We want a home robot vacuum that also wipes the floor with water, plus a station where it charges and empties itself. It's for families with pets who are tired of emptying a tiny bin every day and don't want to touch the dust. Plan on 100,000 sets a year at a factory cost of about €120 a set.

The robot has to get under furniture with 110 mm of clearance, and its rigid body should stay under 360 mm across. It cleans hard floors and short rugs, gets dirt out from along the walls, finds its way in the dark and doesn't fall down stairs. I'd like at least 0.25 m/s, 2,500 Pa of suction on the strongest setting and 2.5 hours on a charge. It should hold at least 180 ml of dust and 200 ml of water. Hair has to come off whatever does the sweeping without tools.

The station runs on 230 V through a two-pin CEE 7/17 plug, takes no more than 700 W, and stores at least 3 litres of dirt. Keep it under 350 mm wide and 270 mm high. With the robot parked, the whole thing should stick out less than 550 mm, not counting the cord. One person carries the set home, so 8 kg at most. It must pass IEC 60335-1 and 60335-2-2. How you make it and who supplies it is up to you.

The designer's answer:

**What the rooms and the dock demand**

1. **Loads.** I take the robot as 25 N. Rolling on a rug at a coefficient of 0.1 takes 2.5 N. A wiping cloth pressed down with 2.6 N adds about 1.3 N at a friction of 0.5. The wheels must therefore push with about 4 N. A full water tank puts some 0.23 kg about 100 mm behind the axle, which tries to lift the nose.

**Fitting everything under 110 mm**

2. **Navigation.** A camera would allow a flat top at 78.5 mm, but it fails in the dark. A laser behind the front bumper sees only forwards. I put a spinning laser head in a turret, with the beam at 84 mm and the top at 97 mm. The turret is the part that would wedge under a sofa, so its guard slides 1.5 mm and trips a switch.

3. **Sweeping on the axle line.** The 143 mm roller lies straight below the wheels' axis. When the robot spins on the spot, the roller isn't dragged sideways. Everything beside it takes 322 − 143 = 179 mm, so a 200 mm roller would make the body 379 mm across, over the limit. One side brush at the front right feeds the roller, and its bristles reach 15 mm beyond the body's right side. A second brush would add a motor and gearbox, which I leave out to save cost, so the robot follows walls on its right.

4. **Dirt leaves through the tail.** The moving bumper covers the front half, so a port there would have to move too. A bin lifted out of the top would need a second seal between bin and body. The bin slides out of the rear instead, and its back face is the robot's skin and carries the emptying port. The robot reverses in.

5. **Balance.** Bin and tank sit behind the axle, battery and caster ahead. A steel bar of 47 × 16 × 40 mm (30 cm³ × 7.85 = 236 g) stands 49 mm ahead of the axle. 

**Moving, sweeping and sensing**

6. **Wheel drive.** Three gear stages give 44/12 × 46/12 × 52/13 = 56:1. Two stages would need 7.5:1 each, hence a 90-tooth gear 54 mm across, and its case would hang about 3 mm above the floor. The three-stage case clears it by 14 mm. A brushed motor of 3.5 mN m gives 0.14 N m after 30 % losses, so 0.14/0.033 = 4.2 N per wheel and 8.5 N in all. At 85 rpm the 66 mm tyres run at 0.29 m/s.

7. **Wheel travel.** Each gearbox is also the suspension arm. It swings 32° and lets the wheel drop 24.5 mm. A switch reports full drop, and four infrared sensors look for stairs.

8. **Floating roller.** A fixed roller would lose a hard floor or dig into a rug. This one hangs in a deck hinged 52 mm ahead and moves 2.7 mm down and 4.1 mm up. A rubber bellows joins the deck to the bin. The drive gives 0.04 N m, or 2 N at the bristle tips. A snap-on guard and a loose-fitting drive dog let the roller out without tools.

9. **Small drives.** The side brush has 49:1 and 0.05 N m, which is 0.6 N at 79 mm. The laser head turns at 330 rpm on one thin ball bearing, by a belt. Coils pass its power and light its data, so no slip ring wears.

10. **Suction and energy.** A bought 20 W brushless fan is rated at 3,000 Pa. Four 18650 cells hold 14.8 × 2.6 = 38.5 Wh. The fan alone at full power for 2.5 h would need 50 Wh, or six cells. I keep four for cost, with gentler suction on long runs; the buyer hasn't agreed to that yet.

**A low station that lines itself up**

11. **Bag above motor.** A bag keeps hands off the dust. Putting the 118 mm motor cup behind it would make the parked depth over 600 mm. A station 200 mm wide would leave the bag 176 × 148 mm, less 50 × 80 mm for its inlet. Three litres would then need about 140 mm of height instead of 101, and the station would reach about 282 mm. Low and 312 mm wide fits.

12. **Docking.** A tapered tongue on the station enters between two keels under the tail. It catches errors of 9 mm either way and leaves 0.5 mm. The station's port is 1.5 mm wider than the robot's mouth on each side, so that play covers none of it.

13. **Emptying.** The bin's port has 675 mm² and the 30 mm riser hole 707 mm², so neither chokes the other. The fan has a 680 W universal motor. At 15 s a day it runs 1.5 h a year, so its brushes suffice and a dearer brushless motor isn't justified.

**Making 100,000 sets**

- Shells, chassis, bin and ducts: injection-moulded ABS with 0.6° to 1° of draft on the main walls. Slides form the side openings.
- Station base, shell and front panel: flame-retardant ABS. Motor cup and cap: flame-retardant glass-filled PBT.
- Wheel arm cases: glass-filled nylon, for stiff shaft centres. The wheel and roller trains alternate acetal and nylon gears.
- Windows and sensor covers: polycarbonate.
- Tyres, bellows and motor rings: pressed rubber. Flat seals: die-cut foam.
- Roller tube: sawn ABS extrusion, whose grooves hold blades and bristles.
- Contacts, charging pads and turret cap: stamped. Caster stem: cold headed.
- Bought: motors, fans, pump, battery, laser module, switches, bearings, filter, bag and cord.

**Leads**

- Robot leads end in keyed plugs on one main board over the battery, with slack at the wheel arms, deck and shell.
- In the station a bar on two screws clamps the mains cord. The robot sees only 24 V.

**Order of assembly and service**

- Build the wheel arms, side drive, deck, scanner and bin as units.
- Load the chassis from above: side drive, wheel arms, springs and hoods, pump, fan, board, scanner.
- Fit the deck from below, then the bin, upper shell, bumper and top panel.
- Close the underside with battery and cover on eight screws, then add side brush and mop.
- Stack the station upward from its base: front panel, duct, shell, power board, motor, then the bag chamber with its lid already on.
- By hand, the user removes bin, mop, roller, caster and bag. A clear cover under the station opens the duct if it clogs.

**Check against the brief**

- Height (under 110 mm): met, 97 mm. Rigid width (under 360 mm): met, 322 mm over the bumper's rib.
- Station (under 350 × 270 mm): met, 312 mm wide and 243 mm high. Opening the lid needs about 400 mm of headroom.
- Parked depth (under 550 mm): met, 490 mm, or 503 mm over the bristles.
- Mass (8 kg at most): met unpacked, 7.1 kg. The carton isn't designed yet and must stay within the other 0.9 kg.
- Speed (at least 0.25 m/s): met, 0.29 m/s.
- Suction (at least 2,500 Pa): the fan is rated at 3,000 Pa; at the floor, to be tested.
- Run time: missed at full suction, where the fan alone empties the battery in 1.9 h. On a gentler setting the mean draw must stay under 15.4 W; to be tested. Question to the buyer before release: must the 2.5 h hold at full suction? Fan and drives would then need at least eight cells, as a 14.8 V pack grows by fours, or twelve if the drives draw their rated 20 W, and a larger battery well; both add cost and weight.
- Dust (at least 180 ml): met, about 210 ml, or 190 ml clear of the inlet flap's swing. Water (at least 200 ml): met, about 228 ml, of which some 20 ml stay below the outlet. Bag: about 3.2 litres if it fills out to its edges; to be tested with a full one.
- Station power: 680 W plus 10 W of charging leaves 10 W for losses; to be tested.
- Mains supply and plug: met, 230 V and CEE 7/17.
- Dark rooms: met by the laser. Hair without tools: met for the roller; missed for the side brush, whose hub is still held by a screw in the model. Before release, a snap fit that lets go by hand must replace the screw; whether it holds when the bristles snag has to be tested.
- Stairs, hard floors, rugs, wall edges, wiping and emptying: to be tested.
- IEC 60335-1 and 60335-2-2: to be tested.
- Cost: not costed; parts, moulds and labour must be added up against €120 before release. Brushed drives, one side brush, four cells and shared gears and springs serve it.

Weak spots still open:

- With tank and bin full, the centre of mass is an estimated 4 mm ahead of the axle, so the caster carries only about 1 N. If it lifts as the robot starts off, the steel bar must be heavier.
- On the dock, mop springs and contacts leave an estimated load of only 6.4 N on the lighter wheel. Its grip has to be tested; if it can't press the port seal home, the seal must be softer.
- The mop can't lift clear of rugs, so it has to be taken off for them. Unless the buyer agrees to this, the mop plate needs a lift, which isn't in the model yet.
- A full charge at 0.6 A takes over four hours; the brief sets no limit.

design.py (build123d, millimetres) builds the pieces and their assembly, and ends with product, the parts list, where each made piece names the folder of its shop programs. Its other words: bodies: what moves as one, the first standing still; joins: how the copies of a body hold; joints: a tree, each at 0 in the pose drawn; stops: copies that meet at the end of a range; couples: gears, screws, belts and cables; followers: pushed along until they touch; springs: their two ends; cables: drawn only; order: each copy with the way it comes from, and how far; show: about six seconds of the product at work; bends: pressed aside as the other moves; yearly: how many are made in a year; spec: the ratings, loads, sizes and flows of such a product; drives: what moves each axis. Part 1 of 5:

FILE: design.py
"""Laser robot vacuum, docked at its emptying station. The robot's centre is the origin; it faces -y, and its own left is +x."""
import math
from collections import namedtuple
from functools import cache

from build123d import *


LEFT, RIGHT = 1, -1
SIDES = (LEFT, RIGHT)
DRAFT, SHUT_OFF = 0.6, 3.5  # the second where the mould's halves shut on each other
WALL, WELL_WALL = 2.2, 2.6
ROOT_R, ROOF_R = 0.8, 1.2  # inside corners: at the foot of a wall, and under the roof of a well
GATE_WELL, SQUARE_GATE = 0.6, (1.8, 1.8)  # room for a pin gate's vestige where a face seats
PILOT = {2: 1.6, 2.2: 1.75, 2.6: 2.05, 2.9: 2.3}  # for thread-forming screws
BOSS = {2: 4.4, 2.2: 4.8, 2.6: 5.6, 2.9: 6.2}

# Skin of the robot
BODY_R, SKIRT_Z, TOP_Z, SKIN_DRAFT = 159, 22.5, 78.5, 1
SHOULDER_Z, GROOVE_Z = 74.5, 75
RIM = [(154.3, TOP_Z), (152.8, TOP_Z), (149.5, GROOVE_Z)]
PANEL_R, PANEL_Z, PANEL_FOOT_Z = 143.5, 76, 75.2
BUMPER_END_Y, SHELL_END_Y, BUMPER_TRAVEL = 14, 17.8, 3.5
RIB_R, RIB_Z = 161, (24.7, 27, 33.3, 34.5)
WINDOW_Z, WINDOW_TOP, WINDOW_END_Y = (38.5, 63.5), 63.2, -4
UNDER_Z, FLAT_R = 12, 136.5
CHAMFER_SCREWS, CHAMFER_DIMPLE_Z, CLIFF_R, CLIFF_ANGLES = [(33, -141), (-33, -141)], 20.5, 139, (214, 243.5, 296.5, 326)
TURRET_Y, TURRET_R, TURRET_TOP, SLOT_Z, TURRET_HOLE_R = -48, 35.5, 97, (79, 88.4), 37.5
POST_ANGLE, POST_WIDTH, CAP_R, CAP_T = 255, 6.5, 33.2, 0.5
HEAD_R, HEAD_TOP = 30.5, 92

# Chassis and upper shell
FLOOR_Z = (14, 16.2)
FRONT_R, FRONT_WALL_Z, REAR_WALL_Z = 151, 40, 52
DECK_Z = (71, 73)
SHELL_POSTS, SHELL_POST_Z = [(133, 54), (-133, 54), (82, 121), (-111, 95), (100, -100), (-84, -71)], 60
FLOOR_SCREWS, WELL_SCREWS, DIMPLE_D, DIMPLE_Z = [(92, -84), (-28, -108), (28, -108), (72, -110)], [(-61, -43), (0, -43)], 7.8, 15.6
COVER_SCREWS = FLOOR_SCREWS + WELL_SCREWS
BRUSH_WELL = [(-96, 34), (-96, -33.5), (-81.5, -33.5), (-81.5, -58), (81.5, -58), (81.5, 34)]
BRUSH_ROOF_Z = (55.3, 57.5)
BATTERY_WELL, BATTERY_ROOF_Z, BATTERY = (-55.5, 83.9, -98.6, -60.6), 35.9, (131, 37, 19)
BATTERY_AT, BOARD_Z, BOARD_T = (18, -79.6), 44, 1.6
WEIGHT, WEIGHT_AT, WEIGHT_PLAY, WEIGHT_RIB = (47, 16, 40), (-30.5, -49.2), 0.3, (1.6, 6)  # between the screws of the brush well
BOARD_OUTLINE = [(-44, -64), (-44, -134), (58, -134), (92, -110), (92, -64)]
BOARD_SCREWS = [(-38, -70), (74, -70), (-38, -116), (46, -122)]
CLIFF_LIFTS, CLIFF_SIZE, CLIFF_Z, CLIFF_PANE = (6.5, 0, 0, 6.5), (15, 9.6), (15.5, 24.5), 1.2
PAD_AT, PAD_SIZE, PAD_T, PAD_TAB = (116, 57), (10, 14), 0.4, 4.6
SPEAKER_AT, SPEAKER_D = (56, 10), 28
PANEL_HOOKS, HOOK_W, HOOK_Z = (270, 220, 320, 28, 152), 8, 67
BUMPER_PINS, BUMPER_PIN_D, BUMPER_SWAY = [(138, 7), (-138, 7), (68, -117), (-68, -117)], 4, 1.7
MULLIONS = (192, 218, 235, 262, 278, 305, 322, 348)
TOUCH_Y, TOUCH_SIZE, TOUCH_SCREW_X, KEY_AT = -112, (64, 18), 28, (18, 1)
REAR_EYES, SENDER_X, EYE_Z, WALL_EYE_ANGLE, WALL_EYE_Z, REFLEX = (-106, 106), 58, 65, 213, 56, (10.2, 5.8, 7)
MAGNET_AT = (-18, 62)
VENT_X, VENT_Z = (57, 62, 67, 72), (27, 56)
CHASSIS_GATE = (-22, 60)
ROLLER_LEAD_AT, BATTERY_LEAD_AT = (20, -4), (-49, -91)
ROCKER_AT, ROCKER_Z, ROCKER_WELL, ROCKER_HOLE, ROCKER_TILT, ROCKER_TAB = (92.2, -4), 18.5, (16, 30), (8.8, 13.4), 12, (3.5, 16)
KEEL_Y, KEEL_Z, KEEL_PLAY = (116, 137), 9.5, 0.5

# Levers, springs and switches behind bumper and turret
LEVER_Z, LEVER_ARM, LEVER_TAILS, LEVER_NOSE, LEVER_SPRING_X = (65.6, 70.6), 30, (12, 12, 22), 7.1, 20
LEVER_WEB, LEVER_WEB_T = (7, 3), 2  # its width at the pivot and at the nose
BUMPER_NOSE_X, NOSE_GAP = 56, 0.4
SPRING = {"wire": 0.35, "outer": 3.4, "active_coils": 12, "free_length": 17, "fitted_length": 12, "ends": "closed"}
SWITCH, SWITCH_HOLES, SWITCH_BUTTON, SWITCH_PEG_D, LEAF_T = (12.8, 6.5, 5.8), 6.5, 0.1, 1.95, 0.3  # Omron D2F: it trips at 5.5 +/- 0.3 from its holes, and is pressed to 5.1
TURRET_TRAVEL, SEAT_R, SEAT_Z, WING_X, WING_Y, WING_Z = 1.5, 39, (68.8, 70.8), (37, 44), 22, 67.2
SEAT_SPRING_X, SEAT_SPRING_Z, GUIDE_SCREWS = 41.3, 69, [(49.5, 2), (49.5, 28)]

# Gears: module, teeth of the driver, teeth of the driven
FIRST, SECOND, THIRD = (0.5, 12, 44), (0.6, 12, 46), (0.6, 13, 52)
IDLER_IN, IDLER_OUT = (0.6, 12, 32), (0.6, 32, 24)
SHIFT, BACKLASH = 0.3, 0.08
GEAR_PIN, PIN_LENGTH, PIN_SEAT, SIDE_PIN_LENGTH, SIDE_PIN_SEAT = 2, 16, 0.6, 14, -0.5
CASE_WALL, CASE_DEPTH, GEAR_LENGTH, SIDE_GEAR_LENGTH = 1.8, 13.8, 11.7, 6.9
THRUST_D, THRUST_H = 3.1, 0.35  # a pinion's face runs on a boss, inside the stub of its gate
JOURNAL_D, SQUARE, SQUARE_END, BUSH = 7.9, 5.5, -12.7, (8, 10, 8)

# Motors of the frames 370, 385, 310 and 300; seat is the wall under a screw's head
Motor = namedtuple("Motor", "d length boss shaft screw pitch screws_apart seat")
WHEEL_MOTOR = Motor(24.4, 30.8, 6.4, 2, 2.5, 0.45, 17, CASE_WALL)
ROLLER_MOTOR = Motor(27.7, 38, 10, 2.3, 2.5, 0.45, 16, CASE_WALL)
SIDE_MOTOR = Motor(24.4, 18, 6.2, 2, 2, 0.4, 17, 1.5)
SCAN_MOTOR = Motor(24.4, 12.3, 6.2, 2, 2, 0.4, 16, 1.5)

# Drive wheels
TYRE_R, TYRE_W, RIM_R, LUGS, TRACK = 33, 15, 26.5, 20, 225
RIM_KEYS, RIM_KEY, TYRE_STRETCH = 5, (4, 1.4), 0.3
ARM_X, ARM_SLOPE, ARM_DROP, ARM_R = 121.5, 13, 32, (14.5, 19)
SLEEVE_R, SLEEVE_LENGTH, TRUNNION_D = 14.2, 22.5, 8
EAR_R, EAR_LEAN, EAR_D, EAR_WEB = 19, 14, 5.4, 4
WHEEL_WELL = [(102.5, 38), (102.5, -65.6), (137.6, -65.6), (140, -59), (140, 38)]
HOOD_SCREWS, HOOD_TOP, STOP_ROOT_R = [(100, -72), (147, 8), (107.4, 47.3)], 70.6, 2
SPRING_POST, SPRING_PEG_D, WHEEL_SPRING_D, DROP_SWITCH_X = (128.5, 33.5), 3.5, 6.5, 118

# Caster
CASTER_Y, CASTER_TRAIL, CASTER_R, CASTER_W, CASTER_CROWN = -123, 7, 13, 21.5, 20
CASTER_WELL_R, CASTER_ROOF_Z, CASTER_SOCKET_Z, STEM_D, GRIP_RING = 21.5, 31.1, 41, 4, (4.6, 0.4)
CASTER_CUP_R, CASTER_CUP_WALL = CASTER_WELL_R - 1, 1.5

# Side brush
BRUSH_AT, BRUSH_ANGLES, BRUSH_ARM_R, BRUSH_ARM_Z, BRUSH_ARM_SLOPE = (-97, -94), (266, 146, 26), 24, 14, 14
TUFT = [(BRUSH_ARM_R, 0, BRUSH_ARM_Z, 4), (34, 0, 9.3, 3.6), (46, 0, 4.6, 3.1), (58, -0.5, 1.6, 2.5), (69, -3, 1, 1.9), (79, -7, 0.7, 1.3)]  # out, aside, high, thick
HUB_Z, HUB_WELL = (16, 21), [(26, 21.5), (36, 11)]
SIDE_HEADING, SIDE_Z, SIDE_R, SIDE_DEPTH, SIDE_RISE = -30, 26.5, 13.4, 12.7, 3.6
SIDE_EARS = [(7, 18), (60, 0)]

# Brush deck and roller
ROLLER_Z, SWEEP, TUBE_X, VEE, ROLLER_CAP_D = 19.5, 1, (-86.5, 56.5), 3.3, 26  # the bristles reach SWEEP into the floor
ROLLER_R = ROLLER_Z + SWEEP
DOVETAIL, TUBE_CORNER, TUBE_BORE = ((10.4, 6), (10.8, 6), (11.7, 4.9), (12.2, 4.9)), 6.2, (9, 5)  # height above the axis and half width, from the groove's floor to its mouth
DOG_R, DOG_LOBE, DOG_HUB, DOG_Z, DOG_PLAY = 7.2, 5, 9, (-7.4, -14.4), 0.5
TROUGH_R, TROUGH_X, DECK_FOOT_Z, DECK_HALF = 21.5, (-91, 61), 8, 31
DECK_PIVOT_Y, DECK_DROP, DECK_FLOAT, DECK_ARMS, DECK_PIN_D = -52, 3, 4.5, (-72, 10), 5
DECK_FORKS = (DECK_ARMS[0] - 2.8, DECK_ARMS[1] + 2.8)
THROAT_X, THROAT_Z, THROAT_Y, THROAT_WALL, BELLOWS_END = (-17, 37), (25, 39), 24.3, (36.2, 38.4), 40
SPIGOT_Y, SPIGOT_WALL, FOLDS, FOLD, FOLD_WALL = 27.2, 1.5, 2, (2, 5.6), 2
DRIVE_X, DRIVE_SLOPE, DRIVE_R = 63, 25, (14.5, 13)
DRIVE_SCREWS = [(-27.5, 13.5), (27.5, 13.5)]
GUARD_Z, GUARD_WINDOW_X, GUARD_HOOKS, GUARD_HOOK_Y, GUARD_CATCH_Z = 5.4, (-89.5, 59.5), (-55, 49), 26.8, 18
SQUEEGEE = [(19, GUARD_Z), (25, GUARD_Z), (25, 4.2), (21.5, 4.2), (23.6, 0), (22.6, 0), (19, 4.2)]

# Scanner
SCAN_Z, SCAN_MOTOR_AT, SCAN_SCREWS = 59.5, (-58, -78), [(-34, -22), (34, -18), (-66, -50)]
BEARING, BEARING_EDGE, BEARING_Z, DRUM_R, PULLEY_R, BELT_Z, BELT_T = (20, 32, 7), 0.3, 61, 29, 5, (62, 65), 0.8
ROTOR_Z, HEAD_SCREW_R, INDEX_RIBS, BEAM_Z = (68, 69.8), 23, 15, 84

# Bin, fan, pump and mop
BIN_X, BIN_Y, BIN_Z, BIN_WALL = (-98, 50), (41.7, 145), (16.3, 68.1), 2.2
TANK_X, TANK_Y, TANK_CORNER = -30, 58, [(-48, 145), (-98, 114)]
PORT_X, PORT_Z, OUTLET_Y, OUTLET_Z = 20, (23, 40), (57, 95), 60.5
FILTER_Z, MESH_T, GASKET, FILL_AT, VALVE_AT = (48, 50, 53, 61), 0.5, (-1.1, 2.9), (-66, 92), (-70, 24)
PLUG_TAB, FINGER_WELL = (15, 10), (22, 14)  # from the filler's axis to the centre of the round end, and width
FLAP_AXIS, FLAP_OPEN, MOUTH_X, MOUTH_Z = (147.5, 45), 73.5, 24.5, (20, 43)
LATCH_X, LATCH_Z, LATCH_TRAVEL, LATCH_SPRING_Y, LATCH_LEDGE_Y = 9, 62, 3, 147, 161
GRIP_X, GRIP_Z, LID_HOOKS, LID_CATCH_Z, LID_RIB = (-75, -41), (44, 62), (10, 40), 59, 0.8
INLET_AXIS, INLET_OPEN, INLET_FLAP_T, INLET_PIN_D, INLET_LAP = (45.3, 46.8), 80, 1.6, 2, 2
FAN_AT, FAN_Z, DUCT_Z, DUCT_HALF, DUCT_END_X = (88, 76), (20, 36, 55), (57, 58.8, 69.9), 22, 53
DUCT_SCREWS = [(62, 44.3), (100, 107)]
PUMP_AT, PUMP_SCREW_X, PUMP_EAR_Z, DRIP_X = (-64, 47), 25, 24, -56
MOP_R, MOP_X, MOP_FRONT_Y, MOP_Z, MOP_T, MOP_LIP = 146, 104, 42, 4, 2.4, 6
MOP_HOOKS, MOP_COLLAR_Z, MOP_RISE, MOP_DROP, MOP_SPRING_AT, MOP_NOTCH = (56, 96), 20, 1.5, 2, (70, 80), [(5, 111), (20, 148)]
MOP_SPRING = {"wire": 0.5, "outer": 8, "active_coils": 4, "free_length": 11.6, "fitted_length": round(FLOOR_Z[0] - MOP_Z - MOP_T, 1), "ends": "closed"}  # the two press with 2.6 N

# Skin of the station
STATION_X, STATION_FRONT, STATION_R, STATION_DRAFT = 156, 150, 38, 0.75
STATION_BACK = 322
BROW_Z, BAND_Z, BAND_INSET = (105, 110), (219, 238), 2.5
FACE_X, FACE_Y, FACE_R, FACE_END_Y = 149, 163, 33.5, 195.7
PANE_X, PANE_Z = 101, (56, 84)
LIGHT_SIZE, LIGHT_Z = (20, 3), 226
LID_X, LID_Y, LID_R, LIP_W, LIP_Z = 143, (159.5, 312.5), 27, (54, 26), 243

# Inside of the station
STATION_WALL, BAND_WALL, DUCT_WALL, CUP_WALL, BASE_Z = 3.5, 3, 3.5, 3.5, (3, 6.5)
PARTITIONS, PARTITION_Z = [((-5, 227), (-5, 298)), ((-83, 254.7), (-6, 254.7)), ((-107.5, 264), (-107.5, 298)), ((127, 203), (127, 276)), ((49, 183), (63, 183)), ((77, 183), (118, 183)), ((-118, 183), (-78, 183))], 90
PILLARS, PILLAR_Z = [(128, 196), (-128, 196), (126, 283), (-126, 283)], 107.5
CASING_SCREWS, OPENING_X = [(100, 308), (-100, 308), (144.5, 214), (-144.5, 214)], 140.5
FEET = [(136, 178), (-136, 178), (122, 302), (-122, 302), (PAD_AT[0], 60), (-PAD_AT[0], 60)]
PRONG_W, PRONG_Y, CONTACT_SCREW_Y, CONTACT_Z, CONTACT_T, CONTACT_W = 18, 48, 89, 7.3, 0.3, 10
FACE_SCREW_X, FACE_SCREW_Z, FACE_LUG_Y = 70, 28, (174, 176.5)
TONGUE_X, TONGUE_Y, TONGUE_Z, PORT_PLAY = (2, 11), (114, 132), 13.2, 1.5
CHANNEL_SCREW_Z = 3.7
CHANNEL_Y, CHANNEL_Z, RISER_AT, RISER_R, RISER_Z = 168.3, 50, (-120, 240), 21, 111.6
CHANNEL_SCREWS, CHANNEL_TABS = [(39, 184), (-66, 189), (-62, 249), (-120, 267)], (180, 72, 252, 270)
BLOWER_AT, CUP_R, CUP_Z, CUP_SCREW_R, CAP_SCREW_R, BLOWER_Z = (58, 248), 59, (12, 100), 38, 64.5, (20, 28, 74, 104)
CHAMBER_Z, CHAMBER_INSET, LEDGE_Z, LINER_Z = (114.5, 118, 232), 8.7, 234, 225
BAG_LEAD, BAG_RIB_Z, SEAL_GAP, SEAL_T = (-80, 240), 124, 2.5, 3.5
HOOD_X, BAG_INLET_Z, BAG_INLET_D, COLLAR_X, COLLAR_HALF = -103.4, 160, 34, (-100.5, -98.5), 35
BAG_X, BAG_Y, BAG_Z = (-94, 138), (164.5, 307.5), (128, 224.5)
HINGE_AT, HINGE_X, LID_OPEN, LID_TAIL = (322.5, 235.3), 70, 100, 6
POWER_AT, POWER_SIZE, POWER_Z, POWER_SCREWS = (-56, 279), (96, 44), 13, (43, 17)
BEACON_SIZE, BEACON_Y, BEACON_SCREW_X, LAMP_SIZE, LAMP_Y = (90, 22), 176.6, 40, (30, 9), 156.9
BEAMS_X, BEAMS_Y, BEAM_SLIT, BEAM_FAN, MASK_SIZE, MASK_WALL, MASK_PEG = 10, 5, 1, (-2, 50), (48, 10), 1.2, (22.5, 1.6)
PLUG_AT, MAINS_D, CLAMP_Y, CLAMP_GAP, CLAMP_SCREW_X, CLAMP_T = (0, 370), 6, 308.5, 4.8, 8, 3.5
CORD_AT, CORD_D, EXHAUST_X, EXHAUST_Z = (-84, 30), 11, range(10, 111, 7), (20, 60)

# Sockets on the boards: pitch, poles where there are more than two, and x, y and angle
# They are JST PH, for power VH, and XH, ZH or Molex PicoBlade where a lead would else fit a socket of another pin-out
TERMINAL_PITCH, XH, ZH, PICOBLADE = 2, 2.5, 1.5, 1.25
PITCH = {"battery": 3.96, "switch": 3.96, "mains": 7.92, "motor": 7.92, "charge": XH, **dict.fromkeys(("pump", "scanner motor", "scanner", "rear", "bin"), ZH), "speaker": PICOBLADE, "bump": PICOBLADE}
POLES = {"battery": 3, "left wheel": 8, "right wheel": 8, "fan": 4, "scanner": 6, "left cliff": 6, "right cliff": 6, "wall": 3, "bump": 6, "touch": 5, "rear": 8, "bin": 3, "beacon": 4}
SOCKETS = {
    "main": {"battery": (-30, -94, -90), "switch": (-20, -92, -90), "charge": (85, -69, 0), "left wheel": (87, -88, 90), "right wheel": (-39, -101, 90), "roller": (48, -69, 0), "side brush": (-31, -105, 90),
             "pump": (-21, -106, 0), "scanner motor": (-21, -100, 0), "fan": (61, -69, 0), "speaker": (39, -69, 0), "scanner": (-7, -91, 0), "left cliff": (62, -116, 0),
             "right cliff": (-32, -128, 0), "wall": (-6, -103, 0), "bump": (56, -109, 0), "touch": (-6, -110, 0), "rear": (61, -77, 0), "bin": (76, -78, 0)},
    "touch": {"main": (0, 0, 0)}, "light": {"beacon": (0, -7, 0)},
    "power": {"mains": (-41.5, 0, -90), "motor": (-29, -12, 90), "contacts": (42, 6, 90), "beacon": (42, -4, 90)},
    "beacon": {"power": (-29, -4, 0), "bag": (-30, 6, 0), "light": (30, 6, 0)}}


def sin(angle):
    return math.sin(math.radians(angle))


def cos(angle):
    return math.cos(math.radians(angle))


def tan(angle):
    return math.tan(math.radians(angle))


def polar(r, angle, centre=(0, 0)):
    return centre[0] + r * cos(angle), centre[1] + r * sin(angle)


def centres(stage):
    """Centre distance of a pair of gears."""
    return stage[0] * (stage[1] + stage[2]) / 2


def skin_r(z, inset=0.0):
    """Radius of the robot's side at the height z."""
    return BODY_R - inset - (z - SKIRT_Z) * tan(SKIN_DRAFT)


ARM_PINS = (centres(FIRST), centres(FIRST) + centres(SECOND))
ARM_LENGTH = ARM_PINS[1] + centres(THIRD)
PIVOT_Y, PIVOT_Z = -ARM_LENGTH * cos(ARM_SLOPE), TYRE_R + ARM_LENGTH * sin(ARM_SLOPE)
EAR_Y, EAR_Z = PIVOT_Y - EAR_R * sin(EAR_LEAN), PIVOT_Z + EAR_R * cos(EAR_LEAN)
EAR_STOP = PIVOT_Y + EAR_R * sin(ARM_DROP - EAR_LEAN) + EAR_D / 2
ARM_EARS = [polar(EAR_R, 90 + ARM_SLOPE + EAR_LEAN), (20, -19.5), (ARM_LENGTH + 21.5, 0)]
WHEEL_SPRING = {"wire": 0.9, "outer": WHEEL_SPRING_D, "active_coils": 58, "free_length": 62.5, "ends": "hooks",
                "fitted_length": round(SPRING_POST[1] - SPRING_PEG_D / 2 - EAR_Y - EAR_D / 2, 1)}
DRIVE_PINS = (centres(FIRST), centres(FIRST) + centres(IDLER_IN))
DRIVE_LENGTH = DRIVE_PINS[1] + centres(IDLER_OUT)
DRIVE_EARS = [(12, 17.5), (36, 16.5)]
SIDE_PINS, SIDE_LENGTH = (centres(FIRST), 2 * centres(FIRST)), 3 * centres(FIRST)
DUST = (TANK_X + BIN_WALL, BIN_X[1] - BIN_WALL, BIN_Y[0] + BIN_WALL, BIN_Y[1] - BIN_WALL)
BIN_TOP = BIN_Z[1] + BIN_WALL
FILTER_GATE = (DUST[1] - 2.4, (DUST[2] + DUST[3]) / 2)
WINDOW_GATE = (0, 1 - skin_r(WINDOW_TOP, WALL))

TURRET = Pos(0, TURRET_Y)
SIDE_DRIVE = Pos(*BRUSH_AT, SIDE_Z) * Rot(0, 0, SIDE_HEADING)
ROLLER_DRIVE = Plane((DRIVE_X, -DRIVE_LENGTH * cos(DRIVE_SLOPE), ROLLER_Z + DRIVE_LENGTH * sin(DRIVE_SLOPE)), x_dir=(0, cos(DRIVE_SLOPE), -sin(DRIVE_SLOPE)), z_dir=(1, 0, 0)).location
ARM = {side: Plane((side * ARM_X, PIVOT_Y, PIVOT_Z), x_dir=(0, cos(ARM_SLOPE), -sin(ARM_SLOPE)), z_dir=(side, 0, 0)).location for side in SIDES}
CLIFFS = [Pos(*polar(CLIFF_R, angle)) * Rot(0, 0, angle + 90) for angle in CLIFF_ANGLES]
FLIP, TO_FRONT, TO_REAR, TO_LEFT = Rot(180, 0, 0), Rot(90, 0, 0), Rot(-90, 0, 0), Plane.YZ.location
ROLLER = Pos(0, 0, ROLLER_Z) * TO_LEFT
BUMPER_LEVER_Y = LEVER_NOSE - math.sqrt((skin_r(LEVER_Z[1] - 2.5, WALL) - 2 - NOSE_GAP) ** 2 - BUMPER_NOSE_X ** 2)
LEVERS = [(BUMPER_NOSE_X - LEVER_ARM, BUMPER_LEVER_Y, 1), (LEVER_ARM - BUMPER_NOSE_X, BUMPER_LEVER_Y, -1), (-LEVER_ARM, TURRET_Y + SEAT_R + 2 + NOSE_GAP + LEVER_NOSE, 1)]  # pivot, and the way the arm points
LEVER_SWITCHES = [Pos(x - way * tail, y + 1.2, DECK_Z[0] - SWITCH[2]) for (x, y, way), tail in zip(LEVERS, LEVER_TAILS)]  # the spring holds the tail on the button, which it leaves at a knock
DROP_SWITCH_Z = PIVOT_Z + EAR_R * cos(ARM_DROP - EAR_LEAN)
DROP_SWITCHES = [Pos(side * DROP_SWITCH_X, EAR_STOP + LEAF_T, DROP_SWITCH_Z) * Rot(0, 90 - 90 * side, 0) * Pos(0, 0, -SWITCH[2] / 2) for side in SIDES]  # the arm's ear presses the leaf at full drop
BAG_SWITCH = Pos(BAG_X[0] + 0.2, RISER_AT[1], CHAMBER_Z[1] + 2) * Rot(0, 0, -90)
WALL_EYE = Rot(0, 0, WALL_EYE_ANGLE) * Pos(FRONT_R - 1, 0, WALL_EYE_Z)
ROCKER = Pos(*ROCKER_AT, ROCKER_Z) * FLIP
CLAMP_SCREWS, CLAMP_Z = [(CORD_AT[0] + side * CLAMP_SCREW_X, CLAMP_Y) for side in SIDES], CORD_AT[1] + CLAMP_GAP / 2


# Sketches

def rect(x0, x1, y0, y1, r=0.0):
    with BuildSketch(mode=Mode.PRIVATE) as sketch:
        with Locations(((x0 + x1) / 2, (y0 + y1) / 2)):
            RectangleRounded(abs(x1 - x0), abs(y1 - y0), r) if r else Rectangle(abs(x1 - x0), abs(y1 - y0))
    return sketch.sketch


def plate(length, width, r=0.0, at=(0, 0)):
    return rect(at[0] - length / 2, at[0] + length / 2, at[1] - width / 2, at[1] + width / 2, r)


def discs(d, *points):
    with BuildSketch(mode=Mode.PRIVATE) as sketch:
        with Locations(*(points or [(0, 0)])):
            Circle(d / 2)
    return sketch.sketch


def outline(points, r=0.0, grow=0.0):
    """A polygon, grown by grow all round, with its corners rounded."""
    turn = sum(a[0] * b[1] - b[0] * a[1] for a, b in zip(points, [*points[1:], points[0]]))
    with BuildSketch(mode=Mode.PRIVATE) as sketch:
        Polygon(*(points if turn > 0 else points[::-1]), align=None)
        if grow:
            offset(amount=grow, kind=Kind.INTERSECTION)
        if r:
            fillet(sketch.vertices(), r)
    return sketch.sketch


def link(a, ra, b, rb):
    """Two circles and the tangents between them."""
    heading = math.degrees(math.atan2(b[1] - a[1], b[0] - a[0]))
    spread = math.degrees(math.acos((ra - rb) / math.dist(a, b)))
    with BuildSketch(mode=Mode.PRIVATE) as sketch:
        with BuildLine():
            ThreePointArc(*(polar(ra, heading + t, a) for t in (spread, 180, -spread)))
            ThreePointArc(*(polar(rb, heading + t, b) for t in (-spread, 0, spread)))
            for t in (spread, -spread):
                Line(polar(ra, heading + t, a), polar(rb, heading + t, b))
        make_face()
    return sketch.sketch


def bar(a, b, width):
    return link(a, width / 2, b, width / 2)


def blended(shape):
    """Round-ended shapes that run into each other, with a fillet where they meet."""
    with BuildSketch(mode=Mode.PRIVATE) as sketch:
        add(shape)
        meeting = lambda vertex: [edge.tangent_at(vertex.center()) for edge in sketch.edges() if vertex in edge.vertices()]
        fillet([vertex for vertex in sketch.vertices() if abs(meeting(vertex)[0].dot(meeting(vertex)[-1])) < 0.9], ROOT_R)
    return sketch.sketch


def teeth(module, count, shift):
    """Involute teeth. A pinion (shifted out) has a tooth on +x, a wheel (shifted in) a gap."""
    pitch, base = module * count / 2, module * count / 2 * cos(20)
    root, tip = pitch + module * (shift - 1.25), pitch + module * (shift + 1)
    involute = lambda r: math.tan(a := math.acos(min(1, base / r))) - a
    half = lambda r: math.degrees((math.pi * module / 2 + 2 * shift * module * tan(20) - BACKLASH) / (2 * pitch) + involute(pitch) - involute(r))
    with BuildSketch(mode=Mode.PRIVATE) as sketch:
        with BuildLine():
            for k in range(count):
                middle = (k + (shift < 0) / 2) * 360 / count
                for way in (-1, 1):
                    ThreePointArc(*(polar(r, middle + way * half(r)) for r in (root, (root + tip) / 2, tip)))
                Line(polar(tip, middle - half(tip)), polar(tip, middle + half(tip)))
                Line(polar(root, middle + half(root)), polar(root, middle + 360 / count - half(root)))
        make_face()
    return sketch.sketch


def shaft_flat(d):
    return discs(d) - rect(0.3 * d, d, -d, d)


def station_plan(inset):
    return rect(inset - STATION_X, STATION_X - inset, STATION_FRONT + inset, STATION_BACK - inset, STATION_R - inset)


# Features

def pad(sketches, start, end, along="z", taper=DRAFT, mode=Mode.ADD, r=0.0):
    """Extrudes from start to end along an axis, narrowing by the draft; r rounds the end's edges. Along x a sketch shows (y, z), along y (x, z)."""
    plane, sign = {"x": (Plane.YZ, 1), "y": (Plane.XZ, -1), "z": (Plane.XY, 1)}[along]
    plane, way = plane.offset(sign * start), plane.z_dir * sign * math.copysign(1, end - start)
    solids = []
    for sketch in sketches if isinstance(sketches, list) else [sketches]:
        for solid in extrude(plane * sketch, abs(end - start), dir=way, mode=Mode.PRIVATE).solids():
            walls = [face for face in solid.faces() if abs(face.normal_at().dot(way)) < 0.5]
            solid = solid.draft(walls, Plane(plane.origin, z_dir=way), taper) if taper else solid
            solids.append(solid.fillet(r, solid.faces().sort_by(Axis((0, 0, 0), way))[-1].edges()) if r else solid)
    if mode != Mode.PRIVATE:
        add(solids, mode=mode)
    return Part(solids)


def pocket(sketches, mouth, bottom, along="z", taper=DRAFT, r=0.0):
    pad(sketches, mouth, bottom, along, taper, Mode.SUBTRACT, r)


def tool(sketches, start, end, along="z", taper=DRAFT, r=0.0):
    """A drafted body, to be cut from a piece or from another such body."""
    return pad(sketches, start, end, along, taper, Mode.PRIVATE, r)


def turned(points, at=(0, 0), mode=Mode.ADD):
    """Revolves a profile of (radius, height) about an upright axis; a point's third number rounds its corner."""
    with BuildSketch(mode=Mode.PRIVATE) as profile:
        add(outline([point[:2] for point in points]))
        for x, y, r in (point for point in points if len(point) == 3):
            fillet(profile.vertices().sort_by_distance((x, y, 0))[0], r)
    return revolve(Pos(*at) * (Plane.XZ * profile.sketch), Axis((*at, 0), (0, 0, 1)), mode=mode)


def inside_corners(part, low, high):
    """The sharp edges between two heights at which faces meet in an inside corner."""
    sides = {}
    for face in part.faces():
        for edge in face.edges():
            if all(low - 0.01 < (edge @ t).Z < high + 0.01 for t in (0, 0.5, 1)):
                sides.setdefault(edge, []).append(face.normal_at(edge @ 0.5))
    return ShapeList(edge for edge, normals in sides.items() if normals[0].cross(normals[-1]).dot(edge % 0.5) < -0.5)


def rooted(sketch, floor, top):
    """A wall on a flat floor, with a fillet at its root."""
    with BuildPart() as part:
        pad(offset(sketch, ROOT_R + 0.2, mode=Mode.PRIVATE), floor, floor - 1, taper=0)
        pad(sketch, floor, top)
        fillet(inside_corners(part, floor, floor), ROOT_R)
    return part.part


def bore(d, points, start, end, along="z"):
    pocket(discs(d, *points), start, end, along, 0 if abs(end - start) <= 3 else DRAFT)


def bosses(screw, points, root, top, depth, along="z"):
    """Bosses from root to top, each with its pilot hole."""
    pad(discs(BOSS[screw] + 2 * abs(top - root) * tan(DRAFT), *points), root, top, along)
    bore(PILOT[screw], points, top, top + math.copysign(depth, root - top), along)


def tower(screw, points, foot, top, depth):
    """Tall bosses, cored from below up to the pilot hole."""
    pad(discs(BOSS[screw] + 0.8 + 2 * (top - foot) * tan(DRAFT), *points), foot + 1, top)
    bore(PILOT[screw], points, top, top - depth)
    bore(3.2 + 2 * (top - foot - depth) * tan(DRAFT), points, foot - 0.5, top - depth - 1.5)


def ring(outer, inner, start, end):
    with BuildPart() as part:
        pad(discs(outer) - discs(inner), start, end, taper=0)
    return part.part


def sheet(sketch, thickness):
    with BuildPart() as part:
        extrude(sketch, thickness, dir=(0, 0, 1))
    return part.part


def strip(lengths, angles, radius, thickness, width, start=None, heading=0):
    """A strip along +x: straight lengths with bends between them; a positive angle folds up."""
    at = start or (0, thickness / 2)
    with BuildSketch(mode=Mode.PRIVATE) as sketch:
        with BuildLine():
            for length, angle in zip(lengths, [*angles, 0]):
                end = polar(length, heading, at)
                Line(at, end)
                at = tuple(JernArc(end, polar(1, heading), radius + thickness / 2, angle) @ 1)[:2] if angle else end
                heading += angle
        trace(line_width=thickness)
    return extrude(Plane.XZ * sketch.sketch, width / 2, both=True)


def both_sides(points):
    return [(side * x, y) for side in SIDES for x, y in points]


def placed(place, points):
    return [tuple((place * Pos(*point)).position)[:2] for point in points]


def circle_of(count, r, first=0, centre=(0, 0)):
    return [polar(r, first + k * 360 / count, centre) for k in range(count)]


def corners(size, centre=(0, 0)):
    return [(centre[0] + i * size[0], centre[1] + j * size[1]) for i in (-1, 1) for j in (-1, 1)]


def switch_holes(place):
    """A switch's hole for the peg, and that for the screw."""
    return placed(place, [(side * SWITCH_HOLES / 2, SWITCH_BUTTON + 5) for side in SIDES])


def snap_hook(edge, way, root, catch, thick=1.3):
    """Section of a hook that goes in at 20 degrees and lets go at 45."""
    on = lambda beyond: catch + math.copysign(1, catch - root) * beyond
    return outline([(way * (edge - back), z) for back, z in ((thick, root), (0, root), (-0.11, on(-0.05)), (-0.75, on(0.6)), (0.1, on(3)), (thick - 0.4, on(3)))])


def throat(grow):
    """The air's way from the brush deck to the bin, seen along y."""
    return rect(THROAT_X[0] - grow, THROAT_X[1] + grow, THROAT_Z[0] - grow, THROAT_Z[1] + grow, 3 + grow)


# Body of the robot

UNDERSIDE = [(0, FLOOR_Z[0]), (FLAT_R, FLOOR_Z[0]), (BODY_R + 1, SKIRT_Z - 0.1)]


def deck_stop_z():
    """Top of the brush deck's trough when it has floated up."""
    return ROLLER_Z - DECK_PIVOT_Y * sin(DECK_FLOAT) + TROUGH_R + 2


def hub_well(wall=0.0):
    """The hollow that the side brush's hub turns in."""
    (top_r, top), (foot_r, foot) = HUB_WELL
    return turned([(0, foot), (foot_r + 1.4 * wall, foot), (top_r + 0.45 * wall, top + wall), (0, top + wall)], BRUSH_AT, Mode.PRIVATE)


def wheel_well(side, grow=0.0):
    return outline([(side * x, y) for x, y in WHEEL_WELL], 1 + grow, grow)


def arm_cradles(side):
    """Seats of a wheel arm's sleeve and trunnion: half in the chassis, half in the hood."""
    pocket(discs(2 * SLEEVE_R + 0.1, (PIVOT_Y, PIVOT_Z)), side * (WHEEL_WELL[0][0] - 4), side * (WHEEL_WELL[0][0] + 2), "x", 0)
    pocket(discs(TRUNNION_D + 0.2, (PIVOT_Y, PIVOT_Z)), side * (WHEEL_WELL[-1][0] - 2), side * (WHEEL_WELL[-1][0] + 4), "x", 0)


def pad_slots():
    return [plate(PAD_SIZE[0] + 0.4, PAD_T + 0.3, at=(x, y + way * (PAD_SIZE[1] - PAD_T) / 2)) for x, y in both_sides([PAD_AT]) for way in (-1, 1)]


def floor_ribs():
    """Ribs that tie the wells to each other and to the walls."""
    ribs = [((81, -84), (92, -84)), ((92, -84), (100, -100)), ((46, -100), (46, -142)), ((-97.5, 12), (-101.5, 12)), ((51, 121), (82, 121))]
    return [bar(a, b, 1.6) for a, b in ribs]


def mop_slots(grow=0.0):
    return [rect(side * (MOP_X - 2.4 - grow), side * (MOP_X + 0.25 + grow), y - 4.3 - grow, y + 4.3 + grow) for side in SIDES for y in MOP_HOOKS]


def keels():
    """Two ramped ribs under the tail, which take the station's tongue between them."""
    front, rear = KEEL_Y
    ramp = outline([(front - 2, FLOOR_Z[0] + 1), (front + 9, KEEL_Z), (rear + 1, KEEL_Z), (rear + 1, FLOOR_Z[0] + 1)])
    middle = TONGUE_X[1] + KEEL_PLAY + WALL / 2
    return tool(ramp, -20, 20, "x", 0) & tool([bar((side * middle, front - 3), (side * middle, rear - WALL / 2), WALL) for side in SIDES], FLOOR_Z[0] + 1, KEEL_Z - 1)


@cache
def chassis_blank():
    under, floor = FLOOR_Z
    root = under + 1
    x0, x1, y0, y1 = BATTERY_WELL
    pump_screws = [(PUMP_AT[0] + side * PUMP_SCREW_X, PUMP_AT[1]) for side in SIDES]
    behind_bumper = tool(rect(-200, 200, -200, SHELL_END_Y + 0.3) - discs(2 * FRONT_R - 0.9), REAR_WALL_Z + 1, under - 4)
    with BuildPart() as part:
        turned([(0, UNDER_Z), (BODY_R - 0.2, UNDER_Z), (BODY_R, SKIRT_Z), (156.6, SKIRT_Z), (155.9, REAR_WALL_Z), (153.9, REAR_WALL_Z), (153.5, 22.4, ROOF_R), (FLAT_R - 0.4, floor), (0, floor)])
        # The front is cut back behind the bumper and walled; the rear is opened for the bin
        beside_wheels = [rect(side * 141, side * 160, -57, -30) for side in SIDES]
        pad((discs(2 * FRONT_R + 2) - discs(2 * FRONT_R - 4.2) - beside_wheels) & rect(-200, 200, -200, SHELL_END_Y - 2), root, FRONT_WALL_Z)
        add(behind_bumper, mode=Mode.SUBTRACT)
        pocket(rect(-200, 200, SHELL_END_Y - 1, SHELL_END_Y + 2.6) - discs(2 * FRONT_R + 2), REAR_WALL_Z + 1, SKIRT_Z)  # for the shell's gussets
        pocket(rect(0, VENT_X[-1] + 6, 60, 170), REAR_WALL_Z + 1, SKIRT_Z + 2)
        pocket(rect(BIN_X[0] - 1.05, BIN_X[1] + 1.05, 60, 170), REAR_WALL_Z + 1, floor)
        # Wells
        pad(outline(BRUSH_WELL, 3, WELL_WALL), root, BRUSH_ROOF_Z[1])
        pad(rect(THROAT_X[0] - 11, THROAT_X[1] + 10.6, 30, THROAT_WALL[1]), root, BRUSH_ROOF_Z[1])
        pad(rect(x0 - WELL_WALL, x1 + WELL_WALL, y0 - WELL_WALL, y1 + 5, 3), root, BATTERY_ROOF_Z + WALL)
        pad(discs(2 * (CASTER_WELL_R + WALL), (0, CASTER_Y)) + rect(-13, 13, y0 - 7, y0 - 1), root, CASTER_ROOF_Z + WALL)
        pad([wheel_well(side, 2.1) for side in SIDES], root, PIVOT_Z)
        fillet([edge for edge in inside_corners(part, floor, 21.6) if edge.length > 4 or abs(edge.center().X) < FLAT_R], ROOT_R)
        fillet(inside_corners(part, BATTERY_ROOF_Z + WALL, BATTERY_ROOF_Z + WALL), ROOF_R)
        pad(discs(STEM_D + 4.5, (0, CASTER_Y)), CASTER_ROOF_Z, CASTER_SOCKET_Z)
        add(hub_well(WALL) - behind_bumper)
        # Bay of the bin, with its stops; seats of fan, speaker and cliff sensors
        add([rooted(rail, floor, DUCT_Z[0] - 1) for rail in (rect(BIN_X[0] - 2.4, BIN_X[0] + 0.2, 52, 118.8), rect(BIN_X[1] - 0.2, BIN_X[1] + 2.4, 35, 145))])
        pocket(rect(BIN_X[0] - 0.6, BIN_X[1] + 0.6, 60, 170) - discs(277), DUCT_Z[0], under - 1)
        pad([rect(x, x + 1.6, THROAT_WALL[1] - 1, BIN_Y[0] + 0.5) for x in (TANK_X + 3, BIN_X[1] - 4.6)], root, 30)
        add(rooted(discs(38.6, FAN_AT), floor, 24) - tool(discs(34.8, FAN_AT), root, 25, taper=-DRAFT))
        add(rooted(discs(SPEAKER_D + 3.2, SPEAKER_AT), BRUSH_ROOF_Z[1], BRUSH_ROOF_Z[1] + 3) - tool(discs(SPEAKER_D + 0.3, SPEAKER_AT), BRUSH_ROOF_Z[1] - 1, BRUSH_ROOF_Z[1] + 4, taper=-DRAFT))
        pad([plate(9, 4, at=at) for at in both_sides([(116, WHEEL_WELL[1][1] - 3)])], root, CLIFF_Z[1] + CLIFF_LIFTS[0] - 2)
        for place, lift in zip(CLIFFS, CLIFF_LIFTS):
            pad(place * plate(CLIFF_SIZE[0] + 3.4, CLIFF_SIZE[1] + 3.4, 2.5), root, CLIFF_Z[1] + lift - 2)
        pad(floor_ribs(), root, floor + 6)
        pad(plate(ROCKER_WELL[0] + 3, ROCKER_WELL[1] + 2 * WALL, at=ROCKER_AT), root, ROCKER_Z + WALL)
        pad(mop_slots(1.6), root, MOP_COLLAR_Z)
        # Posts and bosses
        pad(discs(10.8, *SHELL_POSTS), root, SHELL_POST_Z)
        pad([bar((x, y), polar(154, math.degrees(math.atan2(y, x))), 2.6) for x, y in SHELL_POSTS if y > 0], root, REAR_WALL_Z - 2)
        for screws, z in ((FLOOR_SCREWS, DIMPLE_Z), (CHAMFER_SCREWS, CHAMFER_DIMPLE_Z)):
            pad(discs(DIMPLE_D + 3.6, *screws), root, z + 2)
            pad(discs(BOSS[2.6] + 0.2, *screws), root, z + 9)
        pad([plate(4, 4.6, at=at) for at in both_sides([(HOOD_SCREWS[1][0] - 4, HOOD_SCREWS[1][1])])], root, PIVOT_Z)
        tower(2.6, both_sides(HOOD_SCREWS), under, PIVOT_Z, 7)
        tower(2.6, placed(SIDE_DRIVE, SIDE_EARS), under, SIDE_Z + SIDE_DEPTH - 2, 7)
        tower(2.6, DUCT_SCREWS, under, DUCT_Z[0], 7)
        tower(2.6, BOARD_SCREWS[2:], under, BOARD_Z, 7)
        bosses(2.6, BOARD_SCREWS[:2], BATTERY_ROOF_Z + 1, BOARD_Z, 7)
        bosses(2.6, pump_screws, root, PUMP_EAR_Z, 7)
        turned([*UNDERSIDE, (BODY_R + 1, 0), (0, 0)], mode=Mode.SUBTRACT)
        # The wells are hollowed: those of the wheels from above, the others from below
        pocket([wheel_well(side) for side in SIDES], PIVOT_Z, under - 1)
        pocket(outline(BRUSH_WELL, 2), under, BRUSH_ROOF_Z[0], r=ROOF_R)
        pocket(rect(THROAT_X[0] - 8.4, THROAT_X[1] + 8, 28, THROAT_WALL[0], 1.8), under, BRUSH_ROOF_Z[0], r=ROOF_R)
        pocket(rect(*BATTERY_WELL, 1.6), under, BATTERY_ROOF_Z, r=ROOF_R)
        pocket(discs(2 * CASTER_WELL_R, (0, CASTER_Y)), under, CASTER_ROOF_Z, r=ROOF_R)
        pocket(discs(7.2, *SHELL_POSTS), under, SHELL_POST_Z - 2)
        pocket(plate(*ROCKER_WELL, 1, ROCKER_AT), under, ROCKER_Z)
        add(hub_well(), mode=Mode.SUBTRACT)
        for place, lift in zip(CLIFFS, CLIFF_LIFTS):
            pocket(place * plate(CLIFF_SIZE[0] + 0.05, CLIFF_SIZE[1] + 0.05, 1), CLIFF_Z[1] + lift, under - 1)
        for side in SIDES:
            arm_cradles(side)
        # Posts of the suspension springs
        posts = both_sides([SPRING_POST])
        pad([discs(6.8, *posts), *(rect(x - 1.2, x + 1.2, y, WHEEL_WELL[0][1] + 1) for x, y in posts)], under, PIVOT_Z - 1)
        pad(discs(5.6, *posts), PIVOT_Z - 2, EAR_Z - WHEEL_SPRING_D / 2 - 0.2)
        pad(discs(SPRING_PEG_D + 0.1, *posts), EAR_Z - 4, HOOD_TOP - 0.1)  # the hood holds its top
        bore(3.8, posts, under, PIVOT_Z - 3)
        # Forks of the brush deck's trunnions, its upper stop, and the bosses of the scanner
        for x in DECK_FORKS:
            pad(rect(x - 1.3, x + 1.3, BRUSH_WELL[3][1] - 1, DECK_PIVOT_Y + 6), BRUSH_ROOF_Z[0] + 1, under)
            pocket(discs(DECK_PIN_D + 0.3, (DECK_PIVOT_Y, ROLLER_Z)) + outline([(DECK_PIVOT_Y + w * (DECK_PIN_D / 2 + more), z) for w, more, z in (
                (-1, 0.15, ROLLER_Z), (-1, 0.4, under - 1), (1, 0.4, under - 1), (1, 0.15, ROLLER_Z))]), x - 2, x + 2, "x", 0)
        pad(rect(-61, -59, -6, 6), BRUSH_ROOF_Z[0] + 1, deck_stop_z())
        pad(rect(x0 - 1, BATTERY_AT[0] - BATTERY[0] / 2 - 0.2, BATTERY_AT[1] - 1, BATTERY_AT[1] + 1), BATTERY_ROOF_Z + 1, 27)  # it stops the battery beside its plug
        pad(discs(BOSS[2.6] + 0.2, *SCAN_SCREWS), BRUSH_ROOF_Z[0] + 1, BRUSH_ROOF_Z[1] - 8)
        bore(PILOT[2.6], SCAN_SCREWS, BRUSH_ROOF_Z[1], BRUSH_ROOF_Z[1] - 6.8)
        # Two posts hold the bottom cover where the deck rests on it
        pad(discs(DIMPLE_D + 3.6, *WELL_SCREWS), BRUSH_ROOF_Z[0] + 1, under)
        bore(7.2, WELL_SCREWS, BRUSH_ROOF_Z[1] + 0.5, DIMPLE_Z + 9)
        # Holes and slots
        for screws, z in ((COVER_SCREWS, DIMPLE_Z), (CHAMFER_SCREWS, CHAMFER_DIMPLE_Z)):
            bore(DIMPLE_D + 0.3, screws, under, z)
            bore(PILOT[2.6], screws, z, z + 7.6)
        bore(3.3, SHELL_POSTS, SHELL_POST_Z - 2.5, SHELL_POST_Z + 0.5)
        stem = STEM_D / 2 + 0.06  # the cones at both ends of the caster's socket close its grip ring
        turned([(0, CASTER_ROOF_Z), (stem + 0.5, CASTER_ROOF_Z), (stem + 0.08, CASTER_ROOF_Z + 1), (stem, CASTER_SOCKET_Z - 0.6), (stem + 0.45, CASTER_SOCKET_Z), (0, CASTER_SOCKET_Z)], (0, CASTER_Y), Mode.SUBTRACT)
        bore(12.6, [BRUSH_AT], HUB_Z[1], SIDE_Z)
        bore(9, [ROLLER_LEAD_AT], BRUSH_ROOF_Z[0] - 0.4, BRUSH_ROOF_Z[1] + 0.4)  # the leads' plugs pass these two
        pocket(plate(11.5, 13.5, 1, BATTERY_LEAD_AT), BATTERY_ROOF_Z - 0.4, BATTERY_ROOF_Z + WALL + 0.4, taper=0)
        pocket(plate(*ROCKER_HOLE, at=ROCKER_AT), ROCKER_Z, ROCKER_Z + WALL, taper=0)
        pocket(mop_slots(), MOP_COLLAR_Z, under - 1)
        add(keels())
        pad([plate(PAD_SIZE[0], PAD_SIZE[1] - 5 * PAD_T, at=at) for at in both_sides([PAD_AT])], root, under - PAD_T, taper=0)
        pad(discs(10, CHASSIS_GATE), root, KEEL_Z)
        bore(5.4, [CHASSIS_GATE], floor, KEEL_Z + WALL)
        pocket([discs(4.5, (DRIP_X, PUMP_AT[1])), *pad_slots()], under - 0.2, floor + 0.2, taper=0)
    return part.part


def chassis_window():
    """The opening that holds the bellows."""
    return tool(throat(7.2), 190, THROAT_WALL[0] - 1, "y")


def make_chassis():
    with BuildPart() as part:
        add(chassis_blank())
        add(chassis_window(), mode=Mode.SUBTRACT)
    return part.part

def make_bottom_cover():
    under = FLOOR_Z[0]
    with BuildPart() as part:
        turned([(0, UNDER_Z), (FLAT_R + 0.5, UNDER_Z), (154.5, 18.2), (154.7, 18.9), (157.3, 19.4), (158, SKIRT_Z - 0.3), (156.2, SKIRT_Z - 0.3), (155.8, 20.8), (FLAT_R + 0.2, under), (0, under)])
        # Openings of brush deck, wheels, caster, side brush and cliff sensors
        inner, x = WHEEL_WELL[0][0], WHEEL_WELL[-1][0]
        pocket(outline([(-200, 200), (-200, SHELL_END_Y - 0.4), (-x, SHELL_END_Y - 0.4), (-x, -58), (-inner, -58), (-inner, -36), (inner, -36), (inner, -58), (x, -58),
                        (x, SHELL_END_Y - 0.4), (200, SHELL_END_Y - 0.4), (200, 200)], 2), UNDER_Z - 1, SKIRT_Z)
        pocket(discs(2 * CASTER_WELL_R + 0.4, (0, CASTER_Y)), UNDER_Z - 1, SKIRT_Z)
        add(hub_well() & tool(discs(311), UNDER_Z - 2, SKIRT_Z), mode=Mode.SUBTRACT)
        pocket([place * plate(CLIFF_SIZE[0] + 0.4, CLIFF_SIZE[1] + 0.4, 1) for place in CLIFFS], UNDER_Z - 1, SKIRT_Z)
        # Ribs that close the forks of the brush deck, and catch its arms when the floor falls away
        pad([plate(2, 4.2, at=(x, DECK_PIVOT_Y)) for x in DECK_FORKS], under - 1, ROLLER_Z - DECK_PIN_D / 2 - 0.15)
        pad([plate(8, 1.6, at=(x, -40)) for x in DECK_ARMS], under - 1, ROLLER_Z - (-39.2 - DECK_PIVOT_Y) * tan(DECK_DROP))
        # Ribs behind and beside the counterweight; wall and roof of the brush well shut it in
        (length, width, _), (thick, high) = WEIGHT, WEIGHT_RIB
        off = WEIGHT_PLAY + thick / 2
        ribs = [plate(length - 12, thick, at=(0, width / 2 + off)), *(plate(thick, 6, at=at) for at in both_sides([(length / 2 + off, -width / 4)]))]
        pad([Pos(*WEIGHT_AT) * rib for rib in ribs], under - 1, under + high)
        # Dimples locate the cover and sink the screws' heads
        pad(discs(DIMPLE_D, *COVER_SCREWS), under - 0.5, DIMPLE_Z)
        add(tool(discs(DIMPLE_D, *CHAMFER_SCREWS), under - 0.5, CHAMFER_DIMPLE_Z) - Pos(0, 0, -1) * turned([*UNDERSIDE, (BODY_R + 1, 0), (0, 0)], mode=Mode.PRIVATE))
        for screws, z in ((COVER_SCREWS, DIMPLE_Z), (CHAMFER_SCREWS, CHAMFER_DIMPLE_Z)):
            bore(5.4, screws, UNDER_Z, z - 1.2)
            bore(2.9, screws, z - 1.2, z)
    return part.part


def make_counterweight():  # flat bar ahead of the axle: it keeps the caster down against a full tank and bin
    length, width, high = WEIGHT
    return sheet(plate(length, width), high)


def skin_wall():
    """The side and rim that shell and bumper share: from the shoulder over the top to the rim's inner foot, and from under the rim down to the skirt's foot."""
    return [(skin_r(SHOULDER_Z), SHOULDER_Z), *RIM], [(153, 75.5), (154, 75.5), (skin_r(73.4, WALL), 73.4), (BODY_R - WALL, SKIRT_Z), (BODY_R, SKIRT_Z)]


def end_gussets(y):
    """Gussets inside the two ends of a side wall; their edges lean, for the mould's shut-off."""
    profile = [(155.2, SKIRT_Z), (156.6, SKIRT_Z), (155.8, SHOULDER_Z), (152.6, 77), (150, SHOULDER_Z)]
    add([tool(outline([(side * x, z) for x, z in profile]), y - 3, y + 3, "y", 0) & tool(plate(400, 4, at=(0, y)), TOP_Z, SKIRT_Z - 1) for side in SIDES])


@cache
def upper_shell_blank():
    under, top = DECK_Z
    outside, inside = skin_wall()
    guide_screws = placed(TURRET, both_sides(GUIDE_SCREWS))
    touch_screws = [(side * TOUCH_SCREW_X, TOUCH_Y) for side in SIDES]
    with BuildPart() as part:
        turned([*outside, (144.3, GROOVE_Z), (144.2, top), (143, top), (143, under), (145, under), (146.5, top), (150.5, top), *inside])
        end_gussets(SHELL_END_Y)
        pocket(rect(-200, 200, -200, SHELL_END_Y), SKIRT_Z - 1, TOP_Z + 1, taper=-DRAFT)
        pad(discs(287), under, top, taper=0)
        add(tool(discs(298), under, top, taper=0) & tool(outline([(-200, under), (SHELL_END_Y + 0.8, under), (SHELL_END_Y + 2.3, top), (-200, top)]), -200, 200, "x", 0))
        bosses(2.9, SHELL_POSTS, top, SHELL_POST_Z, 9)
        pad(discs(BUMPER_PIN_D, *BUMPER_PINS), top - 1, GROOVE_Z + 0.1)
        # Catches of the top panel's hooks
        pad([Rot(0, 0, angle) * rect(PANEL_R + 0.3, PANEL_R + 2.4, -3.5, 3.5) for angle in PANEL_HOOKS], top, HOOK_Z + 0.05)
        pocket([Rot(0, 0, angle) * rect(PANEL_R - 2.5, PANEL_R + 0.42, -HOOK_W / 2 - 0.4, HOOK_W / 2 + 0.4) for angle in PANEL_HOOKS], HOOK_Z - 1, top + 0.2)
        # Track of the turret guard: a rail, two stops and a spring seat on each side
        seat = WING_Y + SPRING["fitted_length"]
        track = outline([(39, -WING_Y - 1.8), (46, -WING_Y - 1.8), (46, seat + 1.8), (WING_X[0], seat + 1.8), (WING_X[0], WING_Y + TURRET_TRAVEL), (38.8, WING_Y + TURRET_TRAVEL),
                         (38.8, seat), (WING_X[1] + 0.2, seat), (WING_X[1] + 0.2, -WING_Y), (39, -WING_Y)])
        pad([TURRET * track, TURRET * mirror(track, Plane.YZ, mode=Mode.PRIVATE)], under + 0.5, WING_Z - 0.1)
        pad(discs(BOSS[2.2], *guide_screws), under + 1, WING_Z - 0.1)
        pad(discs(BOSS[2.2], *touch_screws), under + 1, under - 3.5)
        bore(PILOT[2.2], guide_screws, WING_Z - 0.1, top + 0.5)
        bore(PILOT[2.2], touch_screws, top, under - 4)
        # Post, spring seat and switch seat of each lever
        pivots = [(x, y) for x, y, _ in LEVERS]
        pad(discs(BOSS[2.2], *pivots), under + 0.5, LEVER_Z[0] - 0.2)
        bore(PILOT[2.2], pivots, LEVER_Z[0] - 0.2, top - 1)
        pad([Pos(x + way * LEVER_SPRING_X, y + 1.2 + SPRING["fitted_length"]) * (rect(-3.4, 3.4, -5, 1.6) - rect(-1.9, 1.9, -6, 0)) for x, y, way in LEVERS], under + 0.5, LEVER_Z[0])
        pegs, switch_screws = zip(*map(switch_holes, LEVER_SWITCHES))
        pad(discs(SWITCH_PEG_D, *pegs), under + 0.5, under - 4)
        pad(discs(BOSS[2], *switch_screws), top - 0.5, PANEL_Z - 0.2)
        bore(PILOT[2], switch_screws, under, PANEL_Z)
        pad(rect(-1, 1, -133, -119.5), under + 0.5, BOARD_Z + BOARD_T + 1)  # it parts the views of the two front receivers
        # Cradle of the wall sensor
        cradle = rect(FRONT_R - 9.9, FRONT_R - 3.2, -6.9, 6.9) - rect(FRONT_R - 8.17, FRONT_R, -REFLEX[0] / 2 + 0.15, REFLEX[0] / 2 - 0.15)
        pad(Rot(0, 0, WALL_EYE_ANGLE) * cradle, under + 0.5, WALL_EYE_Z - REFLEX[1] / 2)
        pocket([discs(2 * TURRET_HOLE_R + 0.2, (0, TURRET_Y)), plate(12, 8, 2, (0, TOUCH_Y))], under - 0.2, top + 0.2, taper=0)
    return part.part


def upper_shell_openings():
    """The bin's doorway, the fan's vent, and the eyes of the rear beacon receivers and of the sender."""
    inside = turned([(0, 0), (skin_r(0, WALL + 0.5), 0), (skin_r(TOP_Z, WALL + 0.5), TOP_Z), (0, TOP_Z)], mode=Mode.PRIVATE)
    doorway = tool(rect(BIN_X[0] - 1.3, BIN_X[1] + 1.3, SKIRT_Z - 3, DECK_Z[0] + 0.5), 190, 115, "y") - inside
    slots = [rect(x - 1.7, x + 1.7, *VENT_Z, 1.2) for x in VENT_X]
    return [doorway, tool(slots, 190, 134, "y"), tool(discs(6.6, *((x, EYE_Z) for x in REAR_EYES)), 190, 110, "y"), tool(discs(6, (SENDER_X, EYE_Z)), 190, 140, "y")]


def make_upper_shell():
    with BuildPart() as part:
        add(upper_shell_blank())
        add(upper_shell_openings(), mode=Mode.SUBTRACT)
    return part.part


def make_top_panel():
    with BuildPart() as part:
        turned([(0, PANEL_Z), (PANEL_R - 1.7, PANEL_Z), (PANEL_R - 1.6, PANEL_FOOT_Z), (PANEL_R, PANEL_FOOT_Z), (PANEL_R - 0.1, TOP_Z), (0, TOP_Z)])
        fillet(part.edges().filter_by(GeomType.CIRCLE).sort_by(Axis.Z)[-1], 1)
        pad(discs(190) - discs(187.4), PANEL_Z + 0.5, DECK_Z[1])  # it rests on this rib
        pad(discs(2 * TURRET_HOLE_R + 2.8, (0, TURRET_Y)), PANEL_Z + 0.5, DECK_Z[1])
        pocket(discs(2 * TURRET_HOLE_R + 0.1, (0, TURRET_Y)), TOP_Z, DECK_Z[1] - 1)
        # Snap hooks
        hook = turned([(PANEL_R - 1.5, PANEL_FOOT_Z), (PANEL_R, PANEL_FOOT_Z), (PANEL_R + 0.2, HOOK_Z), (PANEL_R + 0.85, HOOK_Z), (PANEL_R + 0.1, HOOK_Z - 2.5), (PANEL_R - 0.9, HOOK_Z - 2.5)], mode=Mode.PRIVATE)
        add(hook & tool([Rot(0, 0, angle) * rect(PANEL_R - 5, PANEL_R + 5, -HOOK_W / 2, HOOK_W / 2) for angle in PANEL_HOOKS], PANEL_Z, HOOK_Z - 3, taper=SHUT_OFF))
    return part.part


@cache
def bumper_blank():
    outside, inside = skin_wall()
    under = DECK_Z[1] + 0.2
    rib = [(BODY_R + 0.1, RIB_Z[0]), (RIB_R, RIB_Z[1]), (RIB_R - 0.1, RIB_Z[2]), (skin_r(RIB_Z[3]), RIB_Z[3])]
    with BuildPart() as part:
        turned([*rib, *outside, (PANEL_R + 3.8, GROOVE_Z), (PANEL_R + 3.7, under), (150.7, under), *inside])
        # Slotted tongues run under the top panel, and ribs back the window
        tongues = [rect(x - math.copysign(6, x), math.copysign(150, x), y - 10, y + 10) if y > 0 else rect(x - 7, x + 7, y + 6, -150) for x, y in BUMPER_PINS]
        pad([tongue & discs(297) for tongue in tongues], under, GROOVE_Z, taper=0)
        # The front slots are wide, so that a knock on one side moves that side only
        slots = [bar((x, y - 0.15), (x, y - BUMPER_TRAVEL + 0.15), BUMPER_PIN_D + 0.3) for x, y in BUMPER_PINS[:2]]
        slots += [plate(BUMPER_PIN_D + 2 * BUMPER_SWAY, BUMPER_PIN_D + BUMPER_TRAVEL, 1.8, (x, y - BUMPER_TRAVEL / 2)) for x, y in BUMPER_PINS[2:]]
        pocket(slots, under - 0.5, GROOVE_Z + 0.5, taper=0)
        backing = turned([(154.3, 76), (skin_r(SHOULDER_Z, 1), SHOULDER_Z), (skin_r(30, 1), 30), (154.8, 30)], mode=Mode.PRIVATE)
        add(backing & tool([Rot(0, 0, angle) * rect(150, BODY_R, -1.6, 1.6) for angle in MULLIONS], TOP_Z, SKIRT_Z))
        end_gussets(BUMPER_END_Y)
        pocket(rect(-200, 200, BUMPER_END_Y - 0.6, 200), TOP_Z + 1, SKIRT_Z - 1)
    return part.part


def window_room(gap=0.0, reach=240):
    """The bumper's window opening, which flares outward."""
    low, high = WINDOW_Z[0] + gap, WINDOW_Z[1] - gap
    flare = lambda r, z: (r - skin_r(z)) * tan(5)
    inner = lambda z: skin_r(z, WALL + 0.05)
    band = turned([(inner(low), low - flare(inner(low), low)), (reach, low - flare(reach, low)), (reach, high + flare(reach, high)), (inner(high), high + flare(inner(high), high))], mode=Mode.PRIVATE)
    return band & tool(rect(-300, 300, -300, WINDOW_END_Y - gap), 20, 80)
